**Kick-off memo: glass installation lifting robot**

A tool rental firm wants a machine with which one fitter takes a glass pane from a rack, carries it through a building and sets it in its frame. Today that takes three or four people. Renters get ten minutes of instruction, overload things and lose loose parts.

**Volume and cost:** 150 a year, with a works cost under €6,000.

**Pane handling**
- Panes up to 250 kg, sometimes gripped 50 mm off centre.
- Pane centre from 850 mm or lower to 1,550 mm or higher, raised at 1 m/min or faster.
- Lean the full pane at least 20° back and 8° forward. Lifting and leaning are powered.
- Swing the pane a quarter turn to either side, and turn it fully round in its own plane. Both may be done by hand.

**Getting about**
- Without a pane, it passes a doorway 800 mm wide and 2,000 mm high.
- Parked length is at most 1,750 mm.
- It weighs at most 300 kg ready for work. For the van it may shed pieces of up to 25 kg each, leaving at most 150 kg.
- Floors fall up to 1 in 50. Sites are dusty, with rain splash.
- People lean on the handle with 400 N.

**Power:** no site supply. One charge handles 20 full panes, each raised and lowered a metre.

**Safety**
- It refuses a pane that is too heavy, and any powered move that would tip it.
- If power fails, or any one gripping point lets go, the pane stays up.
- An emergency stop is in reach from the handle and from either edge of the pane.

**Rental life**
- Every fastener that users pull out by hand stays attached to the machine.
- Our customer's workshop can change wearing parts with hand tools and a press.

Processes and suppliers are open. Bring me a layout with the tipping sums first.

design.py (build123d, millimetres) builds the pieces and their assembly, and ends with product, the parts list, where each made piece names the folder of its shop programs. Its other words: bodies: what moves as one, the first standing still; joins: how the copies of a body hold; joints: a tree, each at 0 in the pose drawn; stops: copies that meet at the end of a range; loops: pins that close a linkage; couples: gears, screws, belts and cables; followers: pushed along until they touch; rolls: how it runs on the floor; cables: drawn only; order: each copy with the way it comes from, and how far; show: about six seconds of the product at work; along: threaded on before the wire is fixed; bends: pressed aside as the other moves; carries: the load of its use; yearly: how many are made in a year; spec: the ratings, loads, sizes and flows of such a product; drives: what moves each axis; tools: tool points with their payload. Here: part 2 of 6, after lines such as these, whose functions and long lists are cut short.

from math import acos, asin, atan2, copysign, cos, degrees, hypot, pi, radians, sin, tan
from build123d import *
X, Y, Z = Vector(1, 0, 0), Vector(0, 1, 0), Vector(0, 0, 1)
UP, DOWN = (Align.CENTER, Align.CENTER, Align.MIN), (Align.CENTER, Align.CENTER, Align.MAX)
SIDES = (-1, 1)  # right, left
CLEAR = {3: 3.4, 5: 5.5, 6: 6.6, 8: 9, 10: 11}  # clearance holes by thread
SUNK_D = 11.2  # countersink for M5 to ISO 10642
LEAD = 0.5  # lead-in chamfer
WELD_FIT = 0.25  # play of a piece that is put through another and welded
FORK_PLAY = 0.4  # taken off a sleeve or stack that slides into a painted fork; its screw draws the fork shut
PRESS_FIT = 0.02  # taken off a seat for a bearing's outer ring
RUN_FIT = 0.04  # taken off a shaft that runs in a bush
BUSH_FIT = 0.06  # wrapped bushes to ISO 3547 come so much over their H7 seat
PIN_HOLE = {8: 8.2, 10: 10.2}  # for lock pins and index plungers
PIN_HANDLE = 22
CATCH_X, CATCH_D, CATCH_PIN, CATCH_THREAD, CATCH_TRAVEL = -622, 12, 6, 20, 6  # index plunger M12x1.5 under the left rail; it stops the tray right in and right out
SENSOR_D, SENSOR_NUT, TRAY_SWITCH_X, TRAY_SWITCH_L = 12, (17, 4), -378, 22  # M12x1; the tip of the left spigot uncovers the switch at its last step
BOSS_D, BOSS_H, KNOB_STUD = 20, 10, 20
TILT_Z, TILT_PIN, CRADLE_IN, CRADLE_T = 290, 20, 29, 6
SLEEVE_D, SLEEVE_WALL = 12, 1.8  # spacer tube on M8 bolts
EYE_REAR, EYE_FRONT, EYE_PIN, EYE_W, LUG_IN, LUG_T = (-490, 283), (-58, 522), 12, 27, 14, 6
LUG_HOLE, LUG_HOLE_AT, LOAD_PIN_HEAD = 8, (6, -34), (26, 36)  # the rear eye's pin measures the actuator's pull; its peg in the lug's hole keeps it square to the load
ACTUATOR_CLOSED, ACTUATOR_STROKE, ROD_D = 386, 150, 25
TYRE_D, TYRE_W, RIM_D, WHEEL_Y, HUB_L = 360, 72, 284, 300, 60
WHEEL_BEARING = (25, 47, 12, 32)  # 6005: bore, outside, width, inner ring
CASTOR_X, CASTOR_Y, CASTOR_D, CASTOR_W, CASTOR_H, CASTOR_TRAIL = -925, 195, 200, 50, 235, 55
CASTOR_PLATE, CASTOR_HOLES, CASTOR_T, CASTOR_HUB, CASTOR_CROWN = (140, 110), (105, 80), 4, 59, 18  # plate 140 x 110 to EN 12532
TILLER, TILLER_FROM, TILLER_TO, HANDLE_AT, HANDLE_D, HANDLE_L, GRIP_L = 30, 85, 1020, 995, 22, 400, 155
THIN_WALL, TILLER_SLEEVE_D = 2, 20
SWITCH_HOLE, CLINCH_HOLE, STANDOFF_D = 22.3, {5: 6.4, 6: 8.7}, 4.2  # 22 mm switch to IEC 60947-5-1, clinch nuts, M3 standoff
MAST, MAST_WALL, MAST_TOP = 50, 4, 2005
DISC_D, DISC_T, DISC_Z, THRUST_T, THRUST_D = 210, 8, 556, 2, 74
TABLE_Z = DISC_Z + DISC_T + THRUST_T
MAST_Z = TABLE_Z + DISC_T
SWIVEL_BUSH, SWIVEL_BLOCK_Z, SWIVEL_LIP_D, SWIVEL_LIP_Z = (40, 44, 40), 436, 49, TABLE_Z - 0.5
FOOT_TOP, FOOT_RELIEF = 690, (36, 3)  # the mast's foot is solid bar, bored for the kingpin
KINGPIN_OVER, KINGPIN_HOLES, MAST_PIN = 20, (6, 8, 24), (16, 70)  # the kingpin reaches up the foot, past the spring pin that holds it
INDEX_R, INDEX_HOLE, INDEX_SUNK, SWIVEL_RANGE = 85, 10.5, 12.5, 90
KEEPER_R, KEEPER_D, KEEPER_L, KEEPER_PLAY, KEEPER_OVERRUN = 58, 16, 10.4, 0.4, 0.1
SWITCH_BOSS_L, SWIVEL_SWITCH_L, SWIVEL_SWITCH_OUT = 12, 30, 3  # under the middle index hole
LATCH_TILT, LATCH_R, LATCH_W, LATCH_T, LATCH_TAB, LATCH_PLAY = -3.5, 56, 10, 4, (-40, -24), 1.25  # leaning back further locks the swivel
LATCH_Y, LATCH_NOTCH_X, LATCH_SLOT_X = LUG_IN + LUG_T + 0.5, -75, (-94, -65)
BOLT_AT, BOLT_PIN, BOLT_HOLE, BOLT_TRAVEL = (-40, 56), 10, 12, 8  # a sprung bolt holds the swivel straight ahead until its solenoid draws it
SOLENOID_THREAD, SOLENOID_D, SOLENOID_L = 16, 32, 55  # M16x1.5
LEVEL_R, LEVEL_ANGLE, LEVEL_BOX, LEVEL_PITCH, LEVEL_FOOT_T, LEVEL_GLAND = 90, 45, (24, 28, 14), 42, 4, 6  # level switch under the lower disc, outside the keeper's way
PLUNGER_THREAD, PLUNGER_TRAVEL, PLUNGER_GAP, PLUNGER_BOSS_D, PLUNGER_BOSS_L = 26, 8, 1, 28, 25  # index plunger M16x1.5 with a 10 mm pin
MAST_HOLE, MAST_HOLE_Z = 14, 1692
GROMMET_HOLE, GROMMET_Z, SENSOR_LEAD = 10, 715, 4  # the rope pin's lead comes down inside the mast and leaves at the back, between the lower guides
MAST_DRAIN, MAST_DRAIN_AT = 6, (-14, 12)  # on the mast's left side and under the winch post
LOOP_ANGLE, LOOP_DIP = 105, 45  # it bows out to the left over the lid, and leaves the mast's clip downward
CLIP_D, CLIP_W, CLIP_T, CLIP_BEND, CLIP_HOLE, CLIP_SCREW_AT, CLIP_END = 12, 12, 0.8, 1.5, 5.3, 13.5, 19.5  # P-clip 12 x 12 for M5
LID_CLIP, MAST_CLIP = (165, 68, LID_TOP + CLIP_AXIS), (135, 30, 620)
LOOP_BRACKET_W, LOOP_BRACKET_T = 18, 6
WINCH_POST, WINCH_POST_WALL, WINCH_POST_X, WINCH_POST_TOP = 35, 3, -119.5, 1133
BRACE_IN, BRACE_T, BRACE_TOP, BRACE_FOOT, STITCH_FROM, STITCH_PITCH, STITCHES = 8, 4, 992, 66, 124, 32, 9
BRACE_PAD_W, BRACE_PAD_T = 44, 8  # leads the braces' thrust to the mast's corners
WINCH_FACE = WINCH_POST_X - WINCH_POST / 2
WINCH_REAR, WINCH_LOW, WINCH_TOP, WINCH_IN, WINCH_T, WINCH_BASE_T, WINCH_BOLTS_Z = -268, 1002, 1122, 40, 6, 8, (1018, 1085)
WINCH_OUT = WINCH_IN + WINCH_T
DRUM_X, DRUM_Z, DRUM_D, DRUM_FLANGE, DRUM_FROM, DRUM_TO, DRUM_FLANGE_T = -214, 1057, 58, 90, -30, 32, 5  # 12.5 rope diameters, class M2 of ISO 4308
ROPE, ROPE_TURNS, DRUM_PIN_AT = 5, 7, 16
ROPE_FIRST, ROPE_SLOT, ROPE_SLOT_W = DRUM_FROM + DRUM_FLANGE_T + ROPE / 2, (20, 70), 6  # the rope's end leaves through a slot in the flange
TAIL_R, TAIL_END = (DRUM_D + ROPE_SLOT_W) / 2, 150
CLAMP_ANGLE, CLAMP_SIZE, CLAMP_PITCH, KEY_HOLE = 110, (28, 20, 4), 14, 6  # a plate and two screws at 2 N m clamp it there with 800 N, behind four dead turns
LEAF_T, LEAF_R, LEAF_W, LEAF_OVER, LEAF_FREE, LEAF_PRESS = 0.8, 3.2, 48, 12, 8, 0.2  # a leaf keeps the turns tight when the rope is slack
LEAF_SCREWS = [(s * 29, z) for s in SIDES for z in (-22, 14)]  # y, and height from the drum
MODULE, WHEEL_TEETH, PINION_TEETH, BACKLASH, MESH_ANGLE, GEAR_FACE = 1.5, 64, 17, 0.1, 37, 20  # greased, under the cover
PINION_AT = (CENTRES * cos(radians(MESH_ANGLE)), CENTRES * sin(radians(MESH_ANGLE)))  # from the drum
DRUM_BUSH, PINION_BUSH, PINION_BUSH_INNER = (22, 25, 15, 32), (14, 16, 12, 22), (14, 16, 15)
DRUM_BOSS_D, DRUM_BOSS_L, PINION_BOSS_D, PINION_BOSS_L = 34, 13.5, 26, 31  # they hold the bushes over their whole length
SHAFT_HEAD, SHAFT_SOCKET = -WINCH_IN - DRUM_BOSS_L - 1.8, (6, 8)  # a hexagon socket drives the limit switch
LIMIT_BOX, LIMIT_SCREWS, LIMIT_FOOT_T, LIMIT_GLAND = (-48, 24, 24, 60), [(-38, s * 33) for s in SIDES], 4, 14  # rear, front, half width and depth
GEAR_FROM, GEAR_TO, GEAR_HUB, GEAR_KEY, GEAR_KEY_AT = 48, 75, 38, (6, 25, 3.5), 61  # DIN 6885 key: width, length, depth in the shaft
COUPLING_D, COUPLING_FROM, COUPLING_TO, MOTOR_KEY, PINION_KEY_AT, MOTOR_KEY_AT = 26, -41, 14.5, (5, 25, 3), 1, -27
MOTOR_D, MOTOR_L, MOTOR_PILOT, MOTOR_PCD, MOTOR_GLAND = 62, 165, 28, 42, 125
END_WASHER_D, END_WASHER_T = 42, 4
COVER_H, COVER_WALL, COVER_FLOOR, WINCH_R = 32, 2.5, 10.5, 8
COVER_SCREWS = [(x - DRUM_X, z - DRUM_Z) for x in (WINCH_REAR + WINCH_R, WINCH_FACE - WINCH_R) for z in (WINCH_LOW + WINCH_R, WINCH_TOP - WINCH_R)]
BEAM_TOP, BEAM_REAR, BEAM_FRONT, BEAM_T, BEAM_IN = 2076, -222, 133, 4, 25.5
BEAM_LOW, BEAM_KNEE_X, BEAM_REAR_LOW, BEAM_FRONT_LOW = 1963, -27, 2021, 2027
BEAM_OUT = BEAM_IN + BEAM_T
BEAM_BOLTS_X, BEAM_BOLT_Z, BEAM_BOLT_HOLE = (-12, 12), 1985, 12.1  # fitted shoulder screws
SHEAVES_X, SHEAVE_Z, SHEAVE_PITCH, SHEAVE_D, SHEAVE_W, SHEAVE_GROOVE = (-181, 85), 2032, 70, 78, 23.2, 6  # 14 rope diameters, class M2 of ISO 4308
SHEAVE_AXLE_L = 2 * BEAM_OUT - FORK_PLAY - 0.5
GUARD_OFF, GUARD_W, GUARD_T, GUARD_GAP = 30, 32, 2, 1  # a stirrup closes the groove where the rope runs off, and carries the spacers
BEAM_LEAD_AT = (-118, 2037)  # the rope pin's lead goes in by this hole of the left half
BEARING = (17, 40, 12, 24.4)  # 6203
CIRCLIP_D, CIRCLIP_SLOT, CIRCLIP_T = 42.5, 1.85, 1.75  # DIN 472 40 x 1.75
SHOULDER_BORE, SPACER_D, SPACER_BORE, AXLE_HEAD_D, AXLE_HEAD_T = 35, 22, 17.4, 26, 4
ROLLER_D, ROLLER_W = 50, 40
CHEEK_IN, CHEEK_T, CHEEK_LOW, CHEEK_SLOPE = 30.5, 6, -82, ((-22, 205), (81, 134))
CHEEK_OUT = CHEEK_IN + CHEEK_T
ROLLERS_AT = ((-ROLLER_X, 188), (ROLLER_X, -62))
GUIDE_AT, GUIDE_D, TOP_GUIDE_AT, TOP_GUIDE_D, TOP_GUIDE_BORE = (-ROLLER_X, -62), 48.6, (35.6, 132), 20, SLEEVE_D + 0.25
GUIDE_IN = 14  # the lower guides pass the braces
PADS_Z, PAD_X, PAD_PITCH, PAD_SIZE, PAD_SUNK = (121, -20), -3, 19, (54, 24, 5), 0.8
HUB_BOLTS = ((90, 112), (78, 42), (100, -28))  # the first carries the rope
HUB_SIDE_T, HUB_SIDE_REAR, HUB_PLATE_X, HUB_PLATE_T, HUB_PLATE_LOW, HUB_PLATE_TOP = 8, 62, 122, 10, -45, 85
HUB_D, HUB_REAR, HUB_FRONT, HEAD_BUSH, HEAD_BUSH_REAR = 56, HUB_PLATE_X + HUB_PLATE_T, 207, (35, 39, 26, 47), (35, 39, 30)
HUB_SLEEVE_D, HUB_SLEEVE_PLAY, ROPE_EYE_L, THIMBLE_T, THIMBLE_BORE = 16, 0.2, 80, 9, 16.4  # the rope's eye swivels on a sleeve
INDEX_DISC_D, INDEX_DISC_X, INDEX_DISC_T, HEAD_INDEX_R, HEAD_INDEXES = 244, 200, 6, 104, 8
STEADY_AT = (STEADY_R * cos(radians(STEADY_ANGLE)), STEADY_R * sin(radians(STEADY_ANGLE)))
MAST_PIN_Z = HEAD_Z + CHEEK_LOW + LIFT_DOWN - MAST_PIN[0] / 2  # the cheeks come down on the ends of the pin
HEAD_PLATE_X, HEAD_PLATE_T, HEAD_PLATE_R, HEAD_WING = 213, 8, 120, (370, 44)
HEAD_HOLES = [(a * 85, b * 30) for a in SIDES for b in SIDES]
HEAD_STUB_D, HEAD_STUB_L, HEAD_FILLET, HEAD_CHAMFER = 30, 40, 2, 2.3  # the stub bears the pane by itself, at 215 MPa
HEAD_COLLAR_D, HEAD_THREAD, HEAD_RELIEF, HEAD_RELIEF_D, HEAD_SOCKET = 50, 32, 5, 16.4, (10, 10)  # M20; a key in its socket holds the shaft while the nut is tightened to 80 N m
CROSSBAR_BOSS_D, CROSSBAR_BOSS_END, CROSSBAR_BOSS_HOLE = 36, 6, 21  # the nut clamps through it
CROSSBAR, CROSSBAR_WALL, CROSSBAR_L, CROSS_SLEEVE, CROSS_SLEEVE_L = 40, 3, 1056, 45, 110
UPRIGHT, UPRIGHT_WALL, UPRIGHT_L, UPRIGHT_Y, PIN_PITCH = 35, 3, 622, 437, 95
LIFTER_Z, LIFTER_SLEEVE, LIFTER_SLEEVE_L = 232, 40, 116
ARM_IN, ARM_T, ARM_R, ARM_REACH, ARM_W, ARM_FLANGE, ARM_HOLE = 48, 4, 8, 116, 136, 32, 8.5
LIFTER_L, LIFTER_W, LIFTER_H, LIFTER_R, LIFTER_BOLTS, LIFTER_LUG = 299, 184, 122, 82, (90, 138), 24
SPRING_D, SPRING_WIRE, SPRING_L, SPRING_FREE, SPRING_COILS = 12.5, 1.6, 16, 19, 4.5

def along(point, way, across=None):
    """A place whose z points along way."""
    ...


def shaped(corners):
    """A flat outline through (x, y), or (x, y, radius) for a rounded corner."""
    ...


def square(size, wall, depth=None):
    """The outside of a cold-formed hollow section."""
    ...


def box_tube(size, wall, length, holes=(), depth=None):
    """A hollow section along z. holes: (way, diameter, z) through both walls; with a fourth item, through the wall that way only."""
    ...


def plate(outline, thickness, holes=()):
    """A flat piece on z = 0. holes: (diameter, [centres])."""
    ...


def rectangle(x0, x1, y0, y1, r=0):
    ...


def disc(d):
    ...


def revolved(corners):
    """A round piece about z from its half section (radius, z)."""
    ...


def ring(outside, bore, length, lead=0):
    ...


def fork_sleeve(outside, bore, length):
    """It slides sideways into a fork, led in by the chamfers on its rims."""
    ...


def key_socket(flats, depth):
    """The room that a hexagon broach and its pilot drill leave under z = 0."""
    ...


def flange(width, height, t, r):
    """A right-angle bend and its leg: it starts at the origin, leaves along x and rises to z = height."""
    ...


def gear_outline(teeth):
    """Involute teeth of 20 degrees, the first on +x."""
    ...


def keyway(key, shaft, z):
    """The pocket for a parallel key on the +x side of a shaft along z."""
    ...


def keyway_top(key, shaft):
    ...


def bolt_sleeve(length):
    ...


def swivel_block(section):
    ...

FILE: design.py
def make_swivel_block():
    """The top of the tilt post, from round-cornered square bar. Its lip centres the lower disc and the thrust ring."""
    return swivel_block(square(MAST, MAST_WALL))


def latch_slot(x0, x1):
    return rectangle(x0, x1, LATCH_Y - LATCH_PLAY, LATCH_Y + LATCH_T + LATCH_PLAY, 1)


def level_screws():
    return [Vector(LEVEL_R, s * LEVEL_PITCH / 2).rotate(Axis.Z, LEVEL_ANGLE) for s in SIDES]


def make_lower_disc():
    end = SWIVEL_RANGE - degrees((KEEPER_PLAY - KEEPER_OVERRUN) / KEEPER_R)  # the keeper stops with the plunger over its hole
    with BuildPart() as lower:
        add(plate(disc(DISC_D), DISC_T, [(SWIVEL_LIP_D + WELD_FIT, [(0, 0)]), (SOLENOID_THREAD, [BOLT_AT]), (5, level_screws())]))
        with BuildSketch():
            SlotArc(Edge.make_circle(KEEPER_R, start_angle=-end, end_angle=end), KEEPER_D + 2 * KEEPER_PLAY)
            add(latch_slot(-DISC_D / 2 - 5, LATCH_NOTCH_X))
        extrude(amount=DISC_T, mode=Mode.SUBTRACT)
        with Locations((0, 0, DISC_T)):
            with PolarLocations(INDEX_R, 3, angular_range=2 * SWIVEL_RANGE, endpoint=True):
                CounterSinkHole(INDEX_HOLE / 2, INDEX_SUNK / 2, counter_sink_angle=90)
    return lower.part


def make_switch_boss():
    return ring(BOSS_D, SENSOR_D, SWITCH_BOSS_L)


def rod_slope(tilt):
    """The angle between the actuator's rod and the turntable at that tilt of the mast."""
    eye = Vector(EYE_FRONT[0], 0, EYE_FRONT[1] - TILT_Z).rotate(Axis.Y, tilt)
    return degrees(atan2(eye.Z + TILT_Z - EYE_REAR[1], eye.X - EYE_REAR[0])) + tilt


def make_swivel_latch():
    """From the front eye, x along the rod. Its tab lies on the rod, so its finger rises through both discs as the mast leans back."""
    tip = 180 - degrees(asin((TABLE_Z - EYE_FRONT[1]) / LATCH_R)) - rod_slope(LATCH_TILT)
    low, (rear, front) = ROD_D / 2 + 2 * LATCH_T, LATCH_TAB
    ray = Vector(2 * LATCH_R, 0).rotate(Axis.Z, tip)
    with BuildPart() as latch:
        with BuildSketch():
            Circle(LATCH_R)
            Circle(LATCH_R - LATCH_W, mode=Mode.SUBTRACT)
            add(shaped([(ray.X * low / ray.Y, low), (ray.X, ray.Y), (-2 * LATCH_R, low)]), mode=Mode.INTERSECT)
            add(shaped([(12, -12, 10), (12, 8, 8), (rear + 2, low + 12), (rear - 6, low), (front + 4, low), (-10, -12, 10)]))
            Circle(EYE_PIN / 2 + 0.15, mode=Mode.SUBTRACT)
        extrude(amount=LATCH_T)
        with Locations(Pos((rear + front) / 2, low) * Rot(0, 0, -90)):
            add(flange(front - rear, LATCH_Y + 2 * LATCH_T, LATCH_T, LATCH_T))
    return latch.part


def make_front_lug():
    post, top = -MAST / 2 - EYE_FRONT[0], DISC_Z - EYE_FRONT[1]
    return plate(shaped([(post, -55), (post, top), (-12, top), (-20, -12, 18), (post - 8, -55)]), LUG_T, [(EYE_PIN, [(0, 0)])])


def make_thrust_ring():
    return plate(disc(THRUST_D), THRUST_T, [(SWIVEL_LIP_D + 0.6, [(0, 0)])])


def make_upper_disc():
    with BuildSketch() as outline:
        Circle(DISC_D / 2)
        add(rectangle(WINCH_FACE - 5, 0, -WINCH_POST / 2 - 5, WINCH_POST / 2 + 5, 6))  # under the winch post
        add(square(MAST + WELD_FIT, MAST_WALL), mode=Mode.SUBTRACT)
        add(latch_slot(*LATCH_SLOT_X), mode=Mode.SUBTRACT)
    holes = [(PLUNGER_BOSS_D + WELD_FIT, [(0, INDEX_R)]), (10, [(KEEPER_R, 0)]), (MAST_DRAIN, [(WINCH_POST_X, 0)]), (BOLT_HOLE, [BOLT_AT])]
    return plate(outline.sketch, DISC_T, holes)


def make_keeper_sleeve():
    return ring(KEEPER_D, PIN_HOLE[10], KEEPER_L)


def make_plunger_boss():
    return ring(PLUNGER_BOSS_D, 16, PLUNGER_BOSS_L)


KINGPIN_IN = MAST_PIN_Z + KINGPIN_OVER - TABLE_Z


def foot_blank(section):
    with BuildPart() as foot:
        extrude(section, amount=FOOT_TOP - TABLE_Z)
        Cylinder(SWIVEL_BUSH[0] / 2, KINGPIN_IN, align=UP, mode=Mode.SUBTRACT)
        chamfer(foot.faces().sort_by(Axis.Z)[0].inner_wires()[0].edges(), LEAD)
        Cylinder(FOOT_RELIEF[0] / 2, KINGPIN_IN + FOOT_RELIEF[1], align=UP, mode=Mode.SUBTRACT)
    return foot.part


def make_mast_foot():
    """It goes through the upper disc. The kingpin bottoms on the step in its bore, with the cross holes level."""
    with BuildPart() as foot:
        add(foot_blank(square(MAST, MAST_WALL)))
        with Locations(along((0, 0, MAST_PIN_Z - TABLE_Z), Y)):
            Hole(MAST_PIN[0] / 2)
    return foot.part


def kingpin_blank():
    with BuildPart() as pin:
        with Locations((0, 0, KINGPIN_IN)):
            Cylinder((SWIVEL_BUSH[0] - RUN_FIT) / 2, KINGPIN_IN + TABLE_Z - SWIVEL_BLOCK_Z, align=DOWN)
        chamfer(pin.edges().filter_by(GeomType.CIRCLE), 1)
    return pin.part


def make_kingpin():
    """A pin spanner in the two holes of its lower end turns the cross hole into line."""
    d, depth, pitch = KINGPIN_HOLES
    with BuildPart() as pin:
        add(kingpin_blank())
        with Locations(along((0, 0, MAST_PIN_Z - TABLE_Z), Y)):
            Hole(MAST_PIN[0] / 2)
        with Locations(*[along((0, s * pitch / 2, SWIVEL_BLOCK_Z - TABLE_Z), -Z) for s in SIDES]):
            Hole(d / 2, depth)
    return pin.part


def make_mast():
    with BuildPart() as mast:
        add(box_tube(MAST, MAST_WALL, MAST_TOP - FOOT_TOP, [(Y, MAST_HOLE, MAST_HOLE_Z - FOOT_TOP), (-X, GROMMET_HOLE, GROMMET_Z - FOOT_TOP, "one wall")]))
        with Locations(*[along((x, 0, BEAM_BOLT_Z - FOOT_TOP), Y) for x in BEAM_BOLTS_X]):
            Hole(BEAM_BOLT_HOLE / 2)
        with Locations(along((MAST_DRAIN_AT[0], 0, MAST_DRAIN_AT[1]), Y)):
            Cylinder(MAST_DRAIN / 2, MAST, align=UP, mode=Mode.SUBTRACT)
    return mast.part


def make_winch_post():
    return box_tube(WINCH_POST, WINCH_POST_WALL, WINCH_POST_TOP - MAST_Z, [(X, SLEEVE_D + WELD_FIT, z - MAST_Z) for z in WINCH_BOLTS_Z])


def make_post_boss():
    return bolt_sleeve(WINCH_POST)  # the winch's bolts clamp through it


def make_brace_pad():
    return plate(rectangle(-BRACE_PAD_W / 2, BRACE_PAD_W / 2, 5, BRACE_FOOT, 2), BRACE_PAD_T)


def make_brace():
    """From the mast's axis on the turntable."""
    post, mast, top = WINCH_POST_X + WINCH_POST / 2, -MAST / 2 - BRACE_PAD_T, BRACE_TOP - MAST_Z
    with BuildPart() as brace:
        with BuildSketch():
            add(shaped([(post, 0), (mast, 0), (mast, BRACE_FOOT), (-49, BRACE_FOOT, 16), (-85, top, 5), (post, top)]))
            with Locations((-70, 34)):
                Circle(17, mode=Mode.SUBTRACT)
            with Locations((-88, 66), (post, 0), (mast, 0), *[(post, STITCH_FROM + k * STITCH_PITCH) for k in range(STITCHES)]):  # a hole, and gaps between the stitch welds
                Circle(5, mode=Mode.SUBTRACT)
        extrude(amount=BRACE_T)
    return brace.part


def make_loop_bracket():
    """From the axis of its clip, x outward. It leans out over the turntable's rim, and keeps the leads off discs and carriage."""
    down, half = Vector(-1, -1 / tan(radians(LOOP_DIP))).normalized(), LOOP_BRACKET_W / 2
    foot, edge = down * (MAST_Z - MAST_CLIP[2]) / down.Y, down.rotate(Axis.Z, 90) * half
    toes = [(foot.X - s * half / down.Y, foot.Y) for s in SIDES]
    tip = [(s * edge.X - half * down.X, s * edge.Y - half * down.Y, 4) for s in SIDES[::-1]]
    return plate(shaped(toes + tip), LOOP_BRACKET_T, [(5, [down * CLIP_SCREW_AT])])


# ---------------------------------------------------------------- winch; round pieces lie along z, which points to the cover


def motor_screws():
    return [(PINION_AT[0] + MOTOR_PCD / 2 * cos(radians(a)), PINION_AT[1] + MOTOR_PCD / 2 * sin(radians(a))) for a in range(45, 360, 90)]


def winch_outline(inset=0):
    """From the drum's axis."""
    return rectangle(WINCH_REAR - DRUM_X + inset, WINCH_FACE - DRUM_X - inset, WINCH_LOW - DRUM_Z + inset, WINCH_TOP - DRUM_Z - inset, WINCH_R - inset)


def make_winch_gear_side():
    holes = [(DRUM_BOSS_D + WELD_FIT, [(0, 0)]), (PINION_BOSS_D + WELD_FIT, [PINION_AT]), (6, motor_screws()), (5, COVER_SCREWS)]
    return plate(winch_outline(), WINCH_T, holes)


def make_winch_motor_side():
    key_holes = [(0, s * CLAMP_PITCH / 2 - TAIL_R) for s in SIDES]  # a key reaches the rope clamp's screws
    with BuildSketch() as outline:
        add(winch_outline())
        with Locations(PINION_AT):
            Circle(MOTOR_D / 2)
    with BuildPart() as side:
        add(plate(outline.sketch, WINCH_T, [(DRUM_BOSS_D + WELD_FIT, [(0, 0)]), (MOTOR_PILOT, [PINION_AT]), (KEY_HOLE, key_holes), (5, LIMIT_SCREWS)]))
        with Locations(*[(*at, WINCH_T) for at in motor_screws()]):
            CounterSinkHole(CLEAR[5] / 2, SUNK_D / 2, counter_sink_angle=90)
    return side.part


def make_winch_base():
    low, top = WINCH_LOW + 2 - DRUM_Z, WINCH_TOP - 10 - DRUM_Z
    half = [(WINCH_IN - 12, low), (WINCH_IN, low + 14), (WINCH_IN, top - 6), (WINCH_IN - 12, top)]  # its corners clear the cover's screws
    outline = shaped(half + [(-y, z) for y, z in half[::-1]])
    return plate(outline, WINCH_BASE_T, [(8, [(0, z - DRUM_Z) for z in WINCH_BOLTS_Z]), (CLEAR[5], LEAF_SCREWS)])


def make_drum_boss():
    return ring(DRUM_BOSS_D, DRUM_BUSH[1], DRUM_BOSS_L, LEAD)


def make_pinion_boss():
    return ring(PINION_BOSS_D, PINION_BUSH[1], PINION_BOSS_L, LEAD)


def make_rope_leaf():
    """Its foot lies on the winch base at z = 0, y up from the drum's axis; its tongue presses on the turns from below."""
    bend = LEAF_R + LEAF_PRESS - DRUM_D / 2 - ROPE
    with BuildPart() as leaf:
        add(plate(rectangle(4 - WINCH_IN, WINCH_IN - 4, bend, LEAF_SCREWS[1][1] + 8, 3), LEAF_T, [(CLEAR[5], LEAF_SCREWS)]))
        with Locations(Pos(0, bend) * Rot(0, 0, -90)):
            add(flange(LEAF_W, WINCH_FACE - WINCH_BASE_T - DRUM_X + LEAF_OVER, LEAF_T, LEAF_R))
    return leaf.part


def drum_blank():
    with BuildPart() as drum:
        with Locations((0, 0, DRUM_FROM)):
            Cylinder(DRUM_D / 2, DRUM_TO - DRUM_FROM, align=UP)
        with Locations((0, 0, DRUM_FROM), (0, 0, DRUM_TO - DRUM_FLANGE_T)):
            Cylinder(DRUM_FLANGE / 2, DRUM_FLANGE_T, align=UP)
        Hole(DRUM_BUSH[0] / 2)
        chamfer(drum.edges().group_by(Axis.Z)[0] + drum.edges().group_by(Axis.Z)[-1], LEAD)
    return drum.part


def clamp_place(out):
    """Over the rope's end, so far outside the drum's flange; z points away from the drum."""
    return Rot(0, 0, CLAMP_ANGLE) * along((TAIL_R, 0, DRUM_FROM - out), -Z, X)


def make_drum():
    with BuildPart() as drum:
        add(drum_blank())
        with Locations(along((0, 0, DRUM_PIN_AT), X)):
            Hole(4)
        with BuildSketch(Plane.XY.offset(DRUM_FROM)):
            SlotArc(Edge.make_circle(TAIL_R, start_angle=ROPE_SLOT[0], end_angle=ROPE_SLOT[1]), ROPE_SLOT_W)
        extrude(amount=DRUM_FLANGE_T, mode=Mode.SUBTRACT)
        with Locations(clamp_place(0)):
            with GridLocations(CLAMP_PITCH, 0, 2, 1):
                Hole(2.5, 10)
    return drum.part


def make_rope_clamp():
    length, width, t = CLAMP_SIZE
    with BuildPart() as clamp:
        extrude(rectangle(-length / 2, length / 2, -width / 2, width / 2, 6), amount=t)
        with Locations((0, 0, t)):
            with GridLocations(CLAMP_PITCH, 0, 2, 1):
                CounterSinkHole(CLEAR[5] / 2, SUNK_D / 2, counter_sink_angle=90)
    return clamp.part


def drum_shaft_blank():
    with BuildPart() as shaft:
        with Locations((0, 0, SHAFT_HEAD)):
            Cylinder(15, 3, align=DOWN)
            Cylinder((DRUM_BUSH[0] - RUN_FIT) / 2, GEAR_TO - SHAFT_HEAD, align=UP)
        chamfer(shaft.edges().sort_by(Axis.Z)[-1], LEAD)
        with Locations((0, 0, GEAR_TO)):
            Hole(4, 18)
    return shaft.part


def make_drum_shaft():
    with BuildPart() as shaft:
        add(drum_shaft_blank())
        add(keyway(GEAR_KEY, DRUM_BUSH[0], GEAR_KEY_AT), mode=Mode.SUBTRACT)
        with Locations(along((0, 0, SHAFT_HEAD - 3), -Z, X)):
            add(key_socket(*SHAFT_SOCKET), mode=Mode.SUBTRACT)
        with Locations(along((0, 0, DRUM_PIN_AT), X)):
            Hole(4)
    return shaft.part


def gear_wheel_blank():
    with BuildPart() as blank:
        Cylinder(MODULE * (WHEEL_TEETH + 2) / 2, GEAR_FACE, align=UP)
        Cylinder(GEAR_HUB / 2, GEAR_TO - GEAR_FROM - 0.2, align=UP)
        Hole(DRUM_BUSH[0] / 2)
    return blank.part


def make_gear_wheel():
    with BuildPart() as wheel:
        extrude(gear_outline(WHEEL_TEETH), amount=GEAR_FACE, dir=Z)
        Cylinder(GEAR_HUB / 2, GEAR_TO - GEAR_FROM - 0.2, align=UP)
        Hole(DRUM_BUSH[0] / 2)
        Box(keyway_top(GEAR_KEY, DRUM_BUSH[0]), GEAR_KEY[0], GEAR_TO, align=(Align.MIN, Align.CENTER, Align.MIN), mode=Mode.SUBTRACT)
    return wheel.part


def pinion_shank(stock=0):
    with BuildPart() as shank:
        Cylinder((PINION_BUSH[0] - RUN_FIT) / 2 + stock, 60, align=DOWN)
        chamfer(shank.edges().sort_by(Axis.Z)[0], LEAD)
    return shank.part


def pinion_blank(stock):
    with BuildPart() as blank:
        Cylinder(MODULE * (PINION_TEETH + 2) / 2, GEAR_FACE + 2, align=UP)
        add(pinion_shank(stock))
    return blank.part


PINION_FROM = WINCH_OUT + 1.3


def make_pinion():
    with BuildPart() as pinion:
        extrude(gear_outline(PINION_TEETH), amount=GEAR_FACE + 2, dir=Z)
        add(pinion_shank())
        add(keyway(MOTOR_KEY, PINION_BUSH[0], PINION_KEY_AT - PINION_FROM), mode=Mode.SUBTRACT)
    return pinion.part


def coupling_blank():
    return ring(COUPLING_D, PINION_BUSH[0], COUPLING_TO - COUPLING_FROM, LEAD)


def make_coupling():
    with BuildPart() as coupling:
        add(coupling_blank())
        Box(keyway_top(MOTOR_KEY, PINION_BUSH[0]), MOTOR_KEY[0], COUPLING_TO - COUPLING_FROM, align=(Align.MIN, Align.CENTER, Align.MIN), mode=Mode.SUBTRACT)
        with Locations(*[along((0, 0, z - COUPLING_FROM), -X) for z in (PINION_KEY_AT, MOTOR_KEY_AT)]):
            Cylinder(2.5, COUPLING_D, align=UP, mode=Mode.SUBTRACT)
    return coupling.part


def make_end_washer():
    return plate(disc(END_WASHER_D), END_WASHER_T, [(CLEAR[8], [(0, 0)])])


def make_winch_cover():
    with BuildPart() as cover:
        extrude(winch_outline(), amount=COVER_H)
        fillet(cover.edges().group_by(Axis.Z)[-1], 4)
        extrude(winch_outline(COVER_WALL), amount=COVER_H - COVER_WALL, mode=Mode.SUBTRACT)
        with Locations(*COVER_SCREWS):
            Cylinder(7, COVER_H - 1, align=UP)
        with Locations(*[(*at, COVER_H) for at in COVER_SCREWS]):
            CounterBoreHole(CLEAR[5] / 2, 4.75, COVER_H - COVER_FLOOR)
        Hole(END_WASHER_D / 2 + 1)
    return cover.part


# ---------------------------------------------------------------- top beam and carriage


def make_right_beam():
    """Half of the top beam, from the mast's axis at its top."""
    # Two folded halves are welded along the top, as no punch reaches into so deep a channel
    at = lambda x, z, *r: (x, z - BEAM_TOP, *r)
    with BuildPart() as beam:
        with BuildSketch(Plane.YZ):
            RectangleRounded(2 * BEAM_OUT, 4 * (BEAM_TOP - BEAM_LOW), 2 * BEAM_T, align=(Align.CENTER, Align.MAX))
            with Locations((0, -BEAM_T)):
                RectangleRounded(2 * BEAM_IN, 4 * (BEAM_TOP - BEAM_LOW), BEAM_T, align=(Align.CENTER, Align.MAX), mode=Mode.SUBTRACT)
        extrude(amount=-BEAM_REAR, both=True)
        with BuildSketch(Plane.XZ):
            rear = [at(BEAM_REAR, BEAM_TOP), at(BEAM_REAR, BEAM_REAR_LOW, 4), at(BEAM_KNEE_X, BEAM_LOW, 20)]
            add(shaped(rear + [at(88, BEAM_LOW, 18), at(110, BEAM_FRONT_LOW, 4), at(BEAM_FRONT, BEAM_FRONT_LOW, 4), at(BEAM_FRONT, BEAM_TOP)]))
            holes = [(BEARING[0] + 0.3, [at(x, SHEAVE_Z) for x in SHEAVES_X]), (BEAM_BOLT_HOLE, [at(x, BEAM_BOLT_Z) for x in BEAM_BOLTS_X]), (CLEAR[6], [at(x, SHEAVE_Z) for x in guards_x()])]
            holes += [(GROMMET_HOLE, [at(*BEAM_LEAD_AT), at(-7, 2040)]), (16, [at(-90, 2021), at(68, 1983)]), (32, [at(25, 2012)])]
            for d, centres in holes:
                with Locations(*centres):
                    Circle(d / 2, mode=Mode.SUBTRACT)
            with Locations(at(-45, 2012)):
                SlotOverall(40, 26, mode=Mode.SUBTRACT)
        extrude(amount=BEAM_OUT, mode=Mode.INTERSECT)
    return beam.part


def make_left_beam():
    with BuildPart() as beam:
        add(mirror(make_right_beam(), about=Plane.XZ, mode=Mode.PRIVATE))
    return beam.part


def guards_x():
    return (SHEAVES_X[0] + GUARD_OFF, SHEAVES_X[1] - GUARD_OFF)


def make_rope_guard():
    """From the sheave's axis on the inside of the right cheek; its web lies toward -x."""
    web, width, t = -SHEAVE_D / 2 - GUARD_GAP, 2 * BEAM_IN - FORK_PLAY, GUARD_T
    long, short = GUARD_OFF + 10, GUARD_W / 2
    with BuildPart() as guard:
        with BuildSketch(Plane.XZ):
            outside = [(long, 0), (web - t, 0, 2 * t), (web - t, width, 2 * t), (short, width)]
            add(shaped(outside + [(short, width - t), (web, width - t, t), (web, t, t), (long, t)]))
        extrude(amount=GUARD_W / 2, both=True)
        fillet(guard.edges().filter_by(Axis.Z).filter_by(lambda edge: edge.center().X > 0), 6)
        Hole(SPACER_D / 2 + 0.15)
        with Locations((GUARD_OFF, 0, 0)):
            Hole(CLINCH_HOLE[6] / 2)
    return guard.part


def make_sheave():
    half, seat = SHEAVE_W / 2, BEARING[2] / 2
    with BuildPart() as sheave:
        Cylinder(SHEAVE_D / 2, SHEAVE_W)
        Hole(SHOULDER_BORE / 2)
        with Locations((0, 0, -seat)):
            Cylinder((BEARING[1] - PRESS_FIT) / 2, SHEAVE_W, align=UP, mode=Mode.SUBTRACT)
        chamfer(sheave.edges().group_by(Axis.Z)[0] + sheave.edges().group_by(Axis.Z)[-1], LEAD)
        with Locations((0, 0, seat)):
            Cylinder(CIRCLIP_D / 2, CIRCLIP_SLOT, align=UP, mode=Mode.SUBTRACT)
        with BuildSketch(Plane.XZ):
            with Locations(((SHEAVE_PITCH - ROPE) / 2 + half, 0)):
                SlotOverall(SHEAVE_W, SHEAVE_GROOVE)
        revolve(axis=Axis.Z, mode=Mode.SUBTRACT)
    return sheave.part


def axle_pin(length):
    with BuildPart() as pin:
        Cylinder(AXLE_HEAD_D / 2, AXLE_HEAD_T, align=DOWN)
        Cylinder(BEARING[0] / 2 - 0.005, length, align=UP)
        chamfer(pin.edges().group_by(Axis.Z)[0] + pin.edges().group_by(Axis.Z)[-1], 1)
        with Locations((0, 0, length)):
            Hole(4, 18)
        with Locations(along((0, 0, -AXLE_HEAD_T), -Z)):  # takes a puller
            Hole(3, 10)
    return pin.part


def make_sheave_axle():
    return axle_pin(SHEAVE_AXLE_L)


def make_roller_axle():
    return axle_pin(2 * CHEEK_OUT - 0.5)


def spacer(length):
    return ring(SPACER_D, BEARING[0] + 1, length)


def make_sheave_spacer():
    return fork_sleeve(SPACER_D, SPACER_BORE, BEAM_IN - (BEARING[2] + FORK_PLAY) / 2)


def make_roller_spacer():
    return spacer(CHEEK_IN - ROLLER_W / 2)


def make_bearing_spacer():
    return spacer(ROLLER_W - 2 * BEARING[2])


def make_roller():
    with BuildPart() as roller:
        Cylinder(ROLLER_D / 2, ROLLER_W)
        Hole(SHOULDER_BORE / 2)
        with Locations(*[along((0, 0, s * ROLLER_W / 2), s * Z) for s in SIDES]):
            Hole((BEARING[1] - PRESS_FIT) / 2, BEARING[2])
        chamfer(roller.edges().group_by(Axis.Z)[0] + roller.edges().group_by(Axis.Z)[-1], LEAD)
    return roller.part

def make_guide_roller():
    with BuildPart() as roller:
        add(ring(GUIDE_D, 10.15, CHEEK_IN - GUIDE_IN - 0.3, LEAD))
        with Locations((0, 0, 9.4)):
            Cylinder(8.5, CHEEK_IN, align=UP, mode=Mode.SUBTRACT)
    return roller.part


def make_top_guide():
    return ring(TOP_GUIDE_D, TOP_GUIDE_BORE, 2 * CHEEK_IN - 0.8)


def make_guide_sleeve():
    return bolt_sleeve(2 * CHEEK_IN)


def pad_screws():
    return [(PAD_X + k * PAD_PITCH, z) for z in PADS_Z for k in (-1, 0, 1)]


def make_cheek():
    """From the mast's axis at the head's height."""
    front = HUB_PLATE_X - 4
    outline = [(-69, CHEEK_LOW, 17), (78, CHEEK_LOW, 20), (front, -42, 10), (front, 105, 10), (105, CHEEK_SLOPE[1][1], 10), (*CHEEK_SLOPE[1], 10), (*CHEEK_SLOPE[0], 12), (-69, 209, 19), (-69, 172, 19), (-49, 135, 60), (-49, -10, 60), (-69, -46, 19)]
    holes = [(BEARING[0], ROLLERS_AT), (8, [GUIDE_AT]), (CLEAR[8], [TOP_GUIDE_AT]), (CLEAR[5], pad_screws()), (CLEAR[10], HUB_BOLTS)]
    with BuildPart() as cheek:
        add(plate(shaped(outline), CHEEK_T, holes))
        with BuildSketch():
            with Locations((0, 50)):
                RectangleRounded(66, 76, 28)
        extrude(amount=CHEEK_T, mode=Mode.SUBTRACT)
    return cheek.part


def make_slide_pad():
    length, width, t = PAD_SIZE
    with BuildPart() as pad:
        extrude(rectangle(-length / 2, length / 2, -width / 2, width / 2, 3), amount=t)
        with Locations((0, 0, t)):
            with GridLocations(PAD_PITCH, 0, 3, 1):
                CounterSinkHole(CLEAR[5] / 2, SUNK_D / 2 + PAD_SUNK, counter_sink_angle=90)
    return pad.part


def make_hub_side():
    outline = shaped([(HUB_SIDE_REAR, HUB_PLATE_LOW + 15, 8), (80, HUB_PLATE_LOW, 8), (HUB_PLATE_X, HUB_PLATE_LOW), (HUB_PLATE_X, HUB_PLATE_TOP), (106, 130, 12), (HUB_SIDE_REAR, 130, 12)])
    return plate(outline, HUB_SIDE_T, [(CLEAR[10], HUB_BOLTS)])


def make_hub_plate():
    return plate(rectangle(-CHEEK_IN, CHEEK_IN, HUB_PLATE_LOW, HUB_PLATE_TOP, 3), HUB_PLATE_T, [(END_WASHER_D + 2, [(0, 0)])])


def make_hub():
    return ring(HUB_D, HEAD_BUSH[1], HUB_FRONT - HUB_REAR, LEAD)


def make_hub_rib():
    return plate(shaped([(0, 0), (INDEX_DISC_X - HUB_REAR, 0), (INDEX_DISC_X - HUB_REAR, 48), (0, HUB_PLATE_TOP - HUB_D / 2 - 4)]), HUB_SIDE_T)


def make_index_disc():
    return plate(disc(INDEX_DISC_D), INDEX_DISC_T, [(HUB_D + WELD_FIT, [(0, 0)]), (PLUNGER_BOSS_D + WELD_FIT, [(0, HEAD_INDEX_R)]), (6, [STEADY_AT])])


def make_hub_sleeve():
    return fork_sleeve(HUB_SLEEVE_D, CLEAR[10], 2 * (CHEEK_IN - HUB_SIDE_T) - HUB_SLEEVE_PLAY)


def make_eye_spacer():
    return ring(HUB_SLEEVE_D + 4, THIMBLE_BORE, CHEEK_IN - HUB_SIDE_T - THIMBLE_T / 2 - 0.4)


# ---------------------------------------------------------------- head


HEAD_SHAFT_END = HEAD_STUB_L + HEAD_RELIEF + HEAD_THREAD


def head_shaft_blank():
    """From the collar's face that the head plate bears on."""
    collar, rear = HEAD_PLATE_X - HUB_FRONT - 2, HUB_REAR - 0.3 - HEAD_PLATE_X
    with BuildPart() as shaft:
        Cylinder(HEAD_COLLAR_D / 2, collar, align=DOWN)
        Cylinder((HEAD_STUB_D - RUN_FIT) / 2, HEAD_STUB_L, align=UP)
        chamfer(shaft.edges().sort_by(Axis.Z)[-1], 1)
        fillet(shaft.edges().filter_by(GeomType.CIRCLE).filter_by_position(Axis.Z, 0, 0).sort_by(SortBy.RADIUS)[0], HEAD_FILLET)
        Cylinder((HEAD_BUSH[0] - RUN_FIT) / 2, -rear, align=DOWN)
        Cylinder(HEAD_RELIEF_D / 2, HEAD_STUB_L + HEAD_RELIEF, align=UP)
        with Locations((0, 0, HEAD_SHAFT_END)):
            Cylinder(10, HEAD_THREAD, align=DOWN)
        chamfer(shaft.edges().group_by(Axis.Z)[0] + shaft.edges().group_by(Axis.Z)[-1], 1)
        with Locations(along((0, 0, rear), -Z)):
            Hole(4, 18)
    return shaft.part


def make_head_shaft():
    with BuildPart() as shaft:
        add(head_shaft_blank())
        with Locations((0, 0, HEAD_SHAFT_END)):
            add(key_socket(*HEAD_SOCKET), mode=Mode.SUBTRACT)
    return shaft.part


def head_plate_blank():
    x, y = HEAD_WING[0] / 2, HEAD_WING[1] / 2
    flank = atan2(y, x) + acos(HEAD_PLATE_R / hypot(x, y))  # where the flank leaves the round top
    peak = HEAD_PLATE_R / sin(flank)
    outline = shaped([(x, -y), (x, y), (0, peak, HEAD_PLATE_R), (-x, y), (-x, -y), (0, -peak, HEAD_PLATE_R)])
    indexes = [(HEAD_INDEX_R * cos(2 * pi * k / HEAD_INDEXES), HEAD_INDEX_R * sin(2 * pi * k / HEAD_INDEXES)) for k in range(HEAD_INDEXES)]
    return plate(outline, HEAD_PLATE_T, [(HEAD_STUB_D, [(0, 0)]), (PIN_HOLE[10], indexes), (10, HEAD_HOLES)])


def make_head_plate():
    with BuildPart() as head:
        add(head_plate_blank())
        with Locations(along((0, 0, 0), -Z)):  # clears the shaft's fillet
            CounterSinkHole(HEAD_STUB_D / 2, HEAD_STUB_D / 2 + HEAD_CHAMFER, counter_sink_angle=90)
    return head.part


def make_crossbar():
    pins = [(X, CLEAR[8], CROSSBAR_L / 2 + s * (UPRIGHT_Y - k * PIN_PITCH)) for s in SIDES for k in range(3)]
    return box_tube(CROSSBAR, CROSSBAR_WALL, CROSSBAR_L, [(Y, CROSSBAR_BOSS_D + WELD_FIT, CROSSBAR_L / 2), *pins])


def make_crossbar_boss():
    with BuildPart() as boss:
        add(ring(CROSSBAR_BOSS_D, CROSSBAR_BOSS_HOLE, CROSSBAR))
        Cylinder(HEAD_STUB_D / 2, CROSSBAR - CROSSBAR_BOSS_END, align=UP, mode=Mode.SUBTRACT)
        chamfer(boss.faces().sort_by(Axis.Z)[0].inner_wires()[0].edges(), LEAD)
    return boss.part


def make_cross_sleeve():
    return box_tube(CROSS_SLEEVE, THIN_WALL, CROSS_SLEEVE_L, [(X, PIN_HOLE[8], CROSS_SLEEVE_L / 2)])


def make_upright():
    return box_tube(UPRIGHT, UPRIGHT_WALL, UPRIGHT_L, [(Y, CLEAR[8], UPRIGHT_L / 2 + s * (LIFTER_Z - k * PIN_PITCH)) for s in SIDES for k in range(2)])


def make_lifter_sleeve():
    return box_tube(LIFTER_SLEEVE, THIN_WALL, LIFTER_SLEEVE_L, [(Y, PIN_HOLE[8], LIFTER_SLEEVE_L / 2)])


def make_lifter_arm():
    """From the upright's axis; its flange turns away from the lifter's handle."""
    bend, half = ARM_REACH - ARM_R - ARM_T, ARM_W / 2
    with BuildPart() as arm:
        with BuildSketch():
            add(shaped([(bend, -half), (bend, half), (55, half, 25), (0, 32, 30), (-34, 32, 12), (-34, -32, 12), (0, -32, 30), (55, -half, 25)]))
            add(square(LIFTER_SLEEVE + WELD_FIT, THIN_WALL), mode=Mode.SUBTRACT)
            with Locations((72, -36), (72, 36)):
                Circle(14, mode=Mode.SUBTRACT)
        extrude(amount=ARM_T)
        with Locations((bend, 0, 0)):
            add(flange(ARM_W, ARM_FLANGE, ARM_T, ARM_R))
        fillet(arm.edges().filter_by(Axis.X).group_by(Axis.Z)[-1], 16)
        with Locations(*[along((ARM_REACH, s * LIFTER_BOLTS[0] / 2, LIFTER_BOLTS[1] / 2 - ARM_IN), X) for s in SIDES]):
            Hole(ARM_HOLE / 2, 2 * ARM_T)
    return arm.part


def make_lifter_spring():
    return ring(SPRING_D, SPRING_D - 2 * SPRING_WIRE, SPRING_L)


# ---------------------------------------------------------------- bought fasteners and bearings

ACROSS_FLATS = {5: 8, 6: 10, 8: 13, 10: 16, 16: 24, 20: 30}


def hexagon(flats, height):
    with BuildPart() as prism:
        with BuildSketch():
            RegularPolygon(flats / 2, 6, major_radius=False)
        extrude(amount=height)
    return prism.part


def screw(head, d, length, key=0, height=0):
    with BuildPart() as fastener:
        Cylinder(d / 2, length, align=DOWN)
        chamfer(fastener.edges().sort_by(Axis.Z)[0], min(0.6, 0.12 * d))
        add(head)
        if key:
            with Locations((0, 0, height - 0.5 * d)):
                add(hexagon(key, d), mode=Mode.SUBTRACT)
    return fastener.part


def make_hex_bolt(d, length):
    return screw(hexagon(ACROSS_FLATS[d], {6: 4, 8: 5.3, 10: 6.4}[d]), d, length)


def make_cap_screw(d, length):
    r, key = {5: (4.25, 4), 8: (6.5, 6), 10: (8, 8)}[d]
    return screw(revolved([(0, 0), (r, 0), (r, 0.9 * d), (r - 0.1 * d, d), (0, d)]), d, length, key, d)


def make_button_screw(d, length):
    r, key = {3: (2.85, 2), 5: (4.75, 3), 6: (5.25, 4), 8: (7, 5), 10: (8.75, 6)}[d]
    height = 0.55 * d
    return screw(revolved([(0, 0), (r, 0), (r, 0.15 * height), (0.85 * r, 0.65 * height, 0.4 * d), (0.42 * r, height), (0, height)]), d, length, key, height)


def make_sunk_screw(length):
    return screw(revolved([(0, 0), (0, -3.1), (2.5, -3.1), (5.6, 0)]), 5, length, 3)


def make_set_screw(d, length):
    return screw(revolved([(0, 0), (0, -1), (d / 2, -1), (d / 2, 0)]), d, length, d / 2)


def make_shoulder_screw(d, length):
    """ISO 7379; the shoulder ends on z = 0."""
    thread, below, head, height, key = {8: (6, 11, 13, 5.5, 4), 10: (8, 13, 16, 7, 5), 12: (10, 16, 18, 9, 6), 20: (16, 22, 30, 14, 10)}[d]
    r = d / 2 - 0.02
    return screw(revolved([(0, 0), (r, 0), (r, length), (head / 2, length), (head / 2, length + height - 0.6), (head / 2 - 0.6, length + height), (0, length + height)]), thread, below, key, length + height)


def make_nut(d, height, collar=0):
    with BuildPart() as nut:
        add(hexagon(ACROSS_FLATS[d], height))
        if collar:
            with Locations((0, 0, height)):
                Cone(0.47 * ACROSS_FLATS[d], 0.4 * ACROSS_FLATS[d], collar, align=UP)
        Hole(d / 2)
    return nut.part


def make_lock_nut(d):
    return make_nut(d, {5: 4.7, 8: 6.8, 10: 8.4, 16: 14.8, 20: 18}[d], 0.3 * d)


def make_washer(d):
    return ring(*{8: (16, 8.4, 1.6), 20: (37, 21, 3)}[d])


def make_clinch_nut(d):
    shank, (r, height) = CLINCH_HOLE[d] / 2, {5: (4.35, 2), 6: (5.5, 4)}[d]
    return revolved([(d / 2, -0.9), (shank, -0.9), (shank, 0), (r, 0), (r, height), (d / 2, height)])


def make_spring_pin(d, length):
    """ISO 8752, as it sits in its hole; the slot lies toward +x, in the line of the load."""
    wall = 3 * d / 16
    with BuildPart() as pin:
        Cylinder(d / 2, length)
        chamfer(pin.edges().filter_by(GeomType.CIRCLE), wall / 2)
        Hole(d / 2 - wall)
        Box(d, 0.12 * d, length, align=(Align.MIN, Align.CENTER, Align.CENTER), mode=Mode.SUBTRACT)
    return pin.part


def make_stud():
    return revolved([(0, 0), (2.5, 0), (2.5, 11.4), (1.9, 12), (0, 12)])


def make_key(key):
    with BuildPart() as parallel:
        with BuildSketch():
            SlotOverall(key[1], key[0])
        extrude(amount=key[0])
    return parallel.part


def make_inner_ring(size):
    return ring(size[3], size[0], size[2])


def make_outer_ring(size):
    return ring(size[1], size[3] + 0.2, size[2])


def make_bush(size):
    """A flanged one seats on z = 0 and goes down; a plain one stands on z = 0."""
    if len(size) == 3:
        return ring(size[1] + BUSH_FIT, size[0], size[2])
    bore, outside, length, collar = size
    wall, seat = (outside - bore) / 2, (outside + BUSH_FIT) / 2
    return revolved([(bore / 2, wall - length), (seat, wall - length), (seat, 0), (collar / 2, 0), (collar / 2, wall), (bore / 2, wall)])


def make_circlip():
    with BuildPart() as clip:
        with BuildSketch():
            Circle(CIRCLIP_D / 2)
            with Locations((0, -0.8)):
                Circle(CIRCLIP_D / 2 - 3.1, mode=Mode.SUBTRACT)
            with Locations((-6, -17.6), (6, -17.6)):
                Circle(2.6)
                Circle(1.25, mode=Mode.SUBTRACT)
            Rectangle(7, CIRCLIP_D, align=(Align.CENTER, Align.MAX), mode=Mode.SUBTRACT)
        extrude(amount=CIRCLIP_T)
    return clip.part


# ---------------------------------------------------------------- bought units


def make_tyre():
    r, w, seat = TYRE_D / 2, TYRE_W / 2, RIM_D / 2 - 4
    with BuildPart() as tyre:
        with BuildSketch(Plane.XZ):
            add(shaped([(seat, 7 - w), (seat + 4, 7 - w), (seat + 4, 3 - w), (seat + 18, -w, 12), (r - 4, 2 - w, 16), (r + 0.5, 0, 50), (r - 4, w - 2, 16), (seat + 18, w, 12), (seat + 4, w - 3), (seat + 4, w - 7), (seat, w - 7)]))
            with Locations(*[(r - drop, s * z) for s in SIDES for z, drop in ((6, 0.3), (17, 1.8), (27, 5))]):  # grooves between the ribs
                Rectangle(7, 3, mode=Mode.SUBTRACT)
        revolve(axis=Axis.Z)
    return tyre.part


def make_wheel_centre():
    r, w, hub = RIM_D / 2, TYRE_W / 2, HUB_L / 2
    bore, step = (WHEEL_BEARING[1] - PRESS_FIT) / 2, HUB_L / 2 - WHEEL_BEARING[2]
    half = [(r - 4, w - 7), (r, w - 7), (r, w - 3), (r - 9, w - 3, 4), (r - 13, 20, 4), (r - 20, 18, 4), (r - 24, 5, 5), (96, 5, 5), (90, 11, 5), (80, 7, 8), (55, 21, 50), (bore + 4, 24), (bore + 4, hub), (bore, hub), (bore, step), (bore - 3, step)]
    with BuildPart() as centre:
        add(revolved(half + [(c[0], -c[1], *c[2:]) for c in half[::-1]]))
        with PolarLocations(107, 5, start_angle=55):  # rivets through both pressed halves
            add(revolved([(0, -9), (6, -9, 3.5), (6, 9, 3.5), (0, 9)]))
    return centre.part


CASTOR_AXLE = (-CASTOR_TRAIL, 0, CASTOR_D / 2 - CASTOR_H)


def make_castor_plate():
    with BuildPart() as top:
        with BuildSketch():
            RectangleRounded(*CASTOR_PLATE, 10)
            with GridLocations(*CASTOR_HOLES, 2, 2):
                Circle(CLEAR[10] / 2, mode=Mode.SUBTRACT)
        extrude(amount=-CASTOR_T)
        low = -CASTOR_CROWN - CASTOR_T - 0.2
        add(revolved([(0, -CASTOR_T), (31, -CASTOR_T), (40, -10.8), (7, -10.8), (7, low), (10.5, low), (7, low - 3.5), (0, low - 3.5)]))  # ball race and king pin
    return top.part


def make_castor_fork():
    x, _, z = CASTOR_AXLE
    with BuildPart() as fork:
        with BuildSketch(Plane.YZ):
            with Locations((0, -CASTOR_CROWN - CASTOR_H)):
                RectangleRounded(CASTOR_HUB + 2 * CASTOR_T, 2 * CASTOR_H, 16)
                RectangleRounded(CASTOR_HUB, 2 * (CASTOR_H - CASTOR_T), 12, mode=Mode.SUBTRACT)
        extrude(amount=CASTOR_D, both=True)
        with BuildSketch(Plane.XZ):
            add(shaped([(45, -CASTOR_CROWN), (42, -38, 10), (x + 12, z - 20, 15), (x - 20, z - 17, 15), (x - 26, -48, 20), (-125, -42, 6), (-125, -CASTOR_CROWN)]))
        extrude(amount=CASTOR_D, both=True, mode=Mode.INTERSECT)
        add(revolved([(0, -CASTOR_CROWN), (43, -CASTOR_CROWN), (40, -11), (0, -11)]))
        Hole(7.1)
        with BuildSketch(Plane.XZ):  # the brake pedal locks wheel and swivel, but is drawn in one with the fork
            add(shaped([(-110, -23), (-125, -24), (-160, -47, 10), (-194, -38), (-193, -35), (-161, -43.5, 8), (-124, -20.5), (-110, -19.5)]))
        extrude(amount=24, both=True)
        with Locations(*[(x + 18, s * (CASTOR_HUB / 2 + CASTOR_T), -36) for s in SIDES]):  # pressed ribs
            add(revolved([(0, 0), (3.5, 0, 3), (2, -76, 1.5), (0, -76)]))
        with Locations(along(CASTOR_AXLE, Y)):
            Cylinder(6, CASTOR_HUB + 26)
        with Locations(*[along((x, s * (CASTOR_HUB / 2 + CASTOR_T), z), s * Y) for s in SIDES]):
            add(hexagon(19, 8))
    return fork.part


def make_castor_wheel():
    half = [(68, 19), (72, 19), (72, 23), (64, 23, 3), (58, 8, 6), (36, 8, 10), (15, 24), (15, CASTOR_HUB / 2 - 0.2), (6.1, CASTOR_HUB / 2 - 0.2)]
    return revolved(half + [(c[0], -c[1], *c[2:]) for c in half[::-1]])


def make_castor_tyre():
    half = [(68, 19), (72, 19), (72, 23), (82, CASTOR_W / 2, 10), (CASTOR_D / 2, CASTOR_W / 2 - 2, 12)]
    return revolved(half + [(c[0], -c[1], *c[2:]) for c in half[::-1]])


def make_star_knob():
    with BuildPart() as knob:
        with BuildSketch(Plane.XY.offset(17)) as star:
            Circle(25)
            with PolarLocations(28, 7):
                Circle(7.5, mode=Mode.SUBTRACT)
            fillet(star.vertices(), 3)
        extrude(amount=17)
        add(revolved([(0, 0), (26, 0), (26, 31, 6), (0, 34)]), mode=Mode.INTERSECT)
        Cylinder(9, 17, align=UP)
        Cylinder(5, KNOB_STUD, align=DOWN)
    return knob.part


def make_tube_plug(size, wall):
    with BuildPart() as plug:
        extrude(square(size, wall), amount=5)
        fillet(plug.edges().group_by(Axis.Z)[-1], 2)
        with BuildSketch():
            RectangleRounded(size - 2 * wall + 0.06, size - 2 * wall + 0.06, 2)
            RectangleRounded(size - 2 * wall - 4, size - 2 * wall - 4, 1, mode=Mode.SUBTRACT)
        extrude(amount=-13)
    return plug.part


def make_grip():
    r = 0.97 * HANDLE_D / 2  # stretched onto the bar
    return revolved([(r, -GRIP_L), (16.5, -GRIP_L, 1), (16.5, 6 - GRIP_L, 1), (14.5, 10 - GRIP_L, 3), (15.5, -GRIP_L / 2, 200), (14.5, -28, 10), (18, -16, 8), (17, 5, 5), (0, 5), (0, 0), (r, 0)])


def make_lock_pin(d, grip):
    # Two balls at the end of the grip lock it in; it is drawn with them retracted, as when its button is pressed
    with BuildPart() as pin:
        add(revolved([(0, -grip - d), (0.35 * d, -grip - d), (d / 2 - 0.03, -grip - 0.85 * d), (d / 2 - 0.03, 0), (0.75 * d, 0), (0.75 * d, 14, 2), (10, 18, 1), (10, PIN_HANDLE, 1), (0, PIN_HANDLE)]))
        add(make_pin_button(), mode=Mode.SUBTRACT)
    return pin.part


def make_pin_button():
    return revolved([(0, 18), (6, 18), (6, 20), (5, 20), (5, 27, 1.5), (0, 27)])


def make_plunger_body():
    with BuildPart() as body:
        Cylinder(8, PLUNGER_THREAD, align=DOWN)
        chamfer(body.edges().sort_by(Axis.Z)[0], 0.9)
        add(hexagon(19, 8))
        Hole(5.03)
    return body.part


def make_plunger_pin():
    tip = -PLUNGER_THREAD - PLUNGER_TRAVEL
    return revolved([(0, tip), (4.2, tip), (4.98, tip + 0.8), (4.98, 8.3), (9.6, 8.3), (9.6, 18, 5), (15.5, 25, 2), (15.5, 34, 4), (0, 37.3)])


def make_catch_body():
    with BuildPart() as body:
        Cylinder(CATCH_D / 2, CATCH_THREAD, align=DOWN)
        chamfer(body.edges().sort_by(Axis.Z)[0], 0.9)
        add(hexagon(14, 7))
        Hole(CATCH_PIN / 2 + 0.03)
    return body.part


def make_catch_pin():
    tip, r = -CATCH_THREAD - CATCH_TRAVEL, CATCH_PIN / 2 - 0.02
    return revolved([(0, tip), (r - 0.5, tip), (r, tip + 0.5), (r, 7.3), (7.7, 7.3), (7.7, 15, 4), (12.5, 21, 2), (12.5, 28.5, 3), (0, 31.3)])


def make_load_pin():
    """It lies like a shoulder screw. The head holds the amplifier, and the lead leaves its end."""
    grip, (d, length) = 2 * (LUG_IN + LUG_T), LOAD_PIN_HEAD
    peg = Vector(LUG_HOLE_AT[0], -LUG_HOLE_AT[1])
    with BuildPart() as pin:
        r = EYE_PIN / 2 - 0.02
        add(screw(revolved([(0, 0), (r, 0), (r, grip), (d / 2, grip), (d / 2, grip + length - 8, 2), (5, grip + length - 8), (4, grip + length), (0, grip + length)]), 10, 16))
        with BuildSketch(Plane.XY.offset(grip)):
            SlotCenterPoint(peg / 2, peg, 14)
        extrude(amount=4)
        with Locations((peg.X, peg.Y, grip)):
            Cylinder(LUG_HOLE / 2 - 0.2, LUG_T - 1, align=DOWN)
    return pin.part


def make_rope_pin():
    """The rear sheave's axle, from the left cheek. Its peg in the hole beside it keeps it square to the rope's pull."""
    d, length = LOAD_PIN_HEAD
    with BuildPart() as pin:
        add(revolved([(0, -length), (4, -length), (5, 8 - length), (d / 2, 8 - length, 2), (d / 2, 0), (0, 0)]))
        Cylinder(BEARING[0] / 2 - 0.005, SHEAVE_AXLE_L, align=UP)
        chamfer(pin.edges().group_by(Axis.Z)[-1], 1)
        with Locations((0, 0, SHEAVE_AXLE_L)):
            Hole(4, 18)
        with BuildSketch():
            SlotCenterPoint((GUARD_OFF / 2, 0), (GUARD_OFF, 0), 14)
        extrude(amount=-4)
        with Locations((GUARD_OFF, 0, 0)):
            Cylinder(CLEAR[6] / 2 - 0.2, BEAM_T - 0.5, align=UP)
    return pin.part
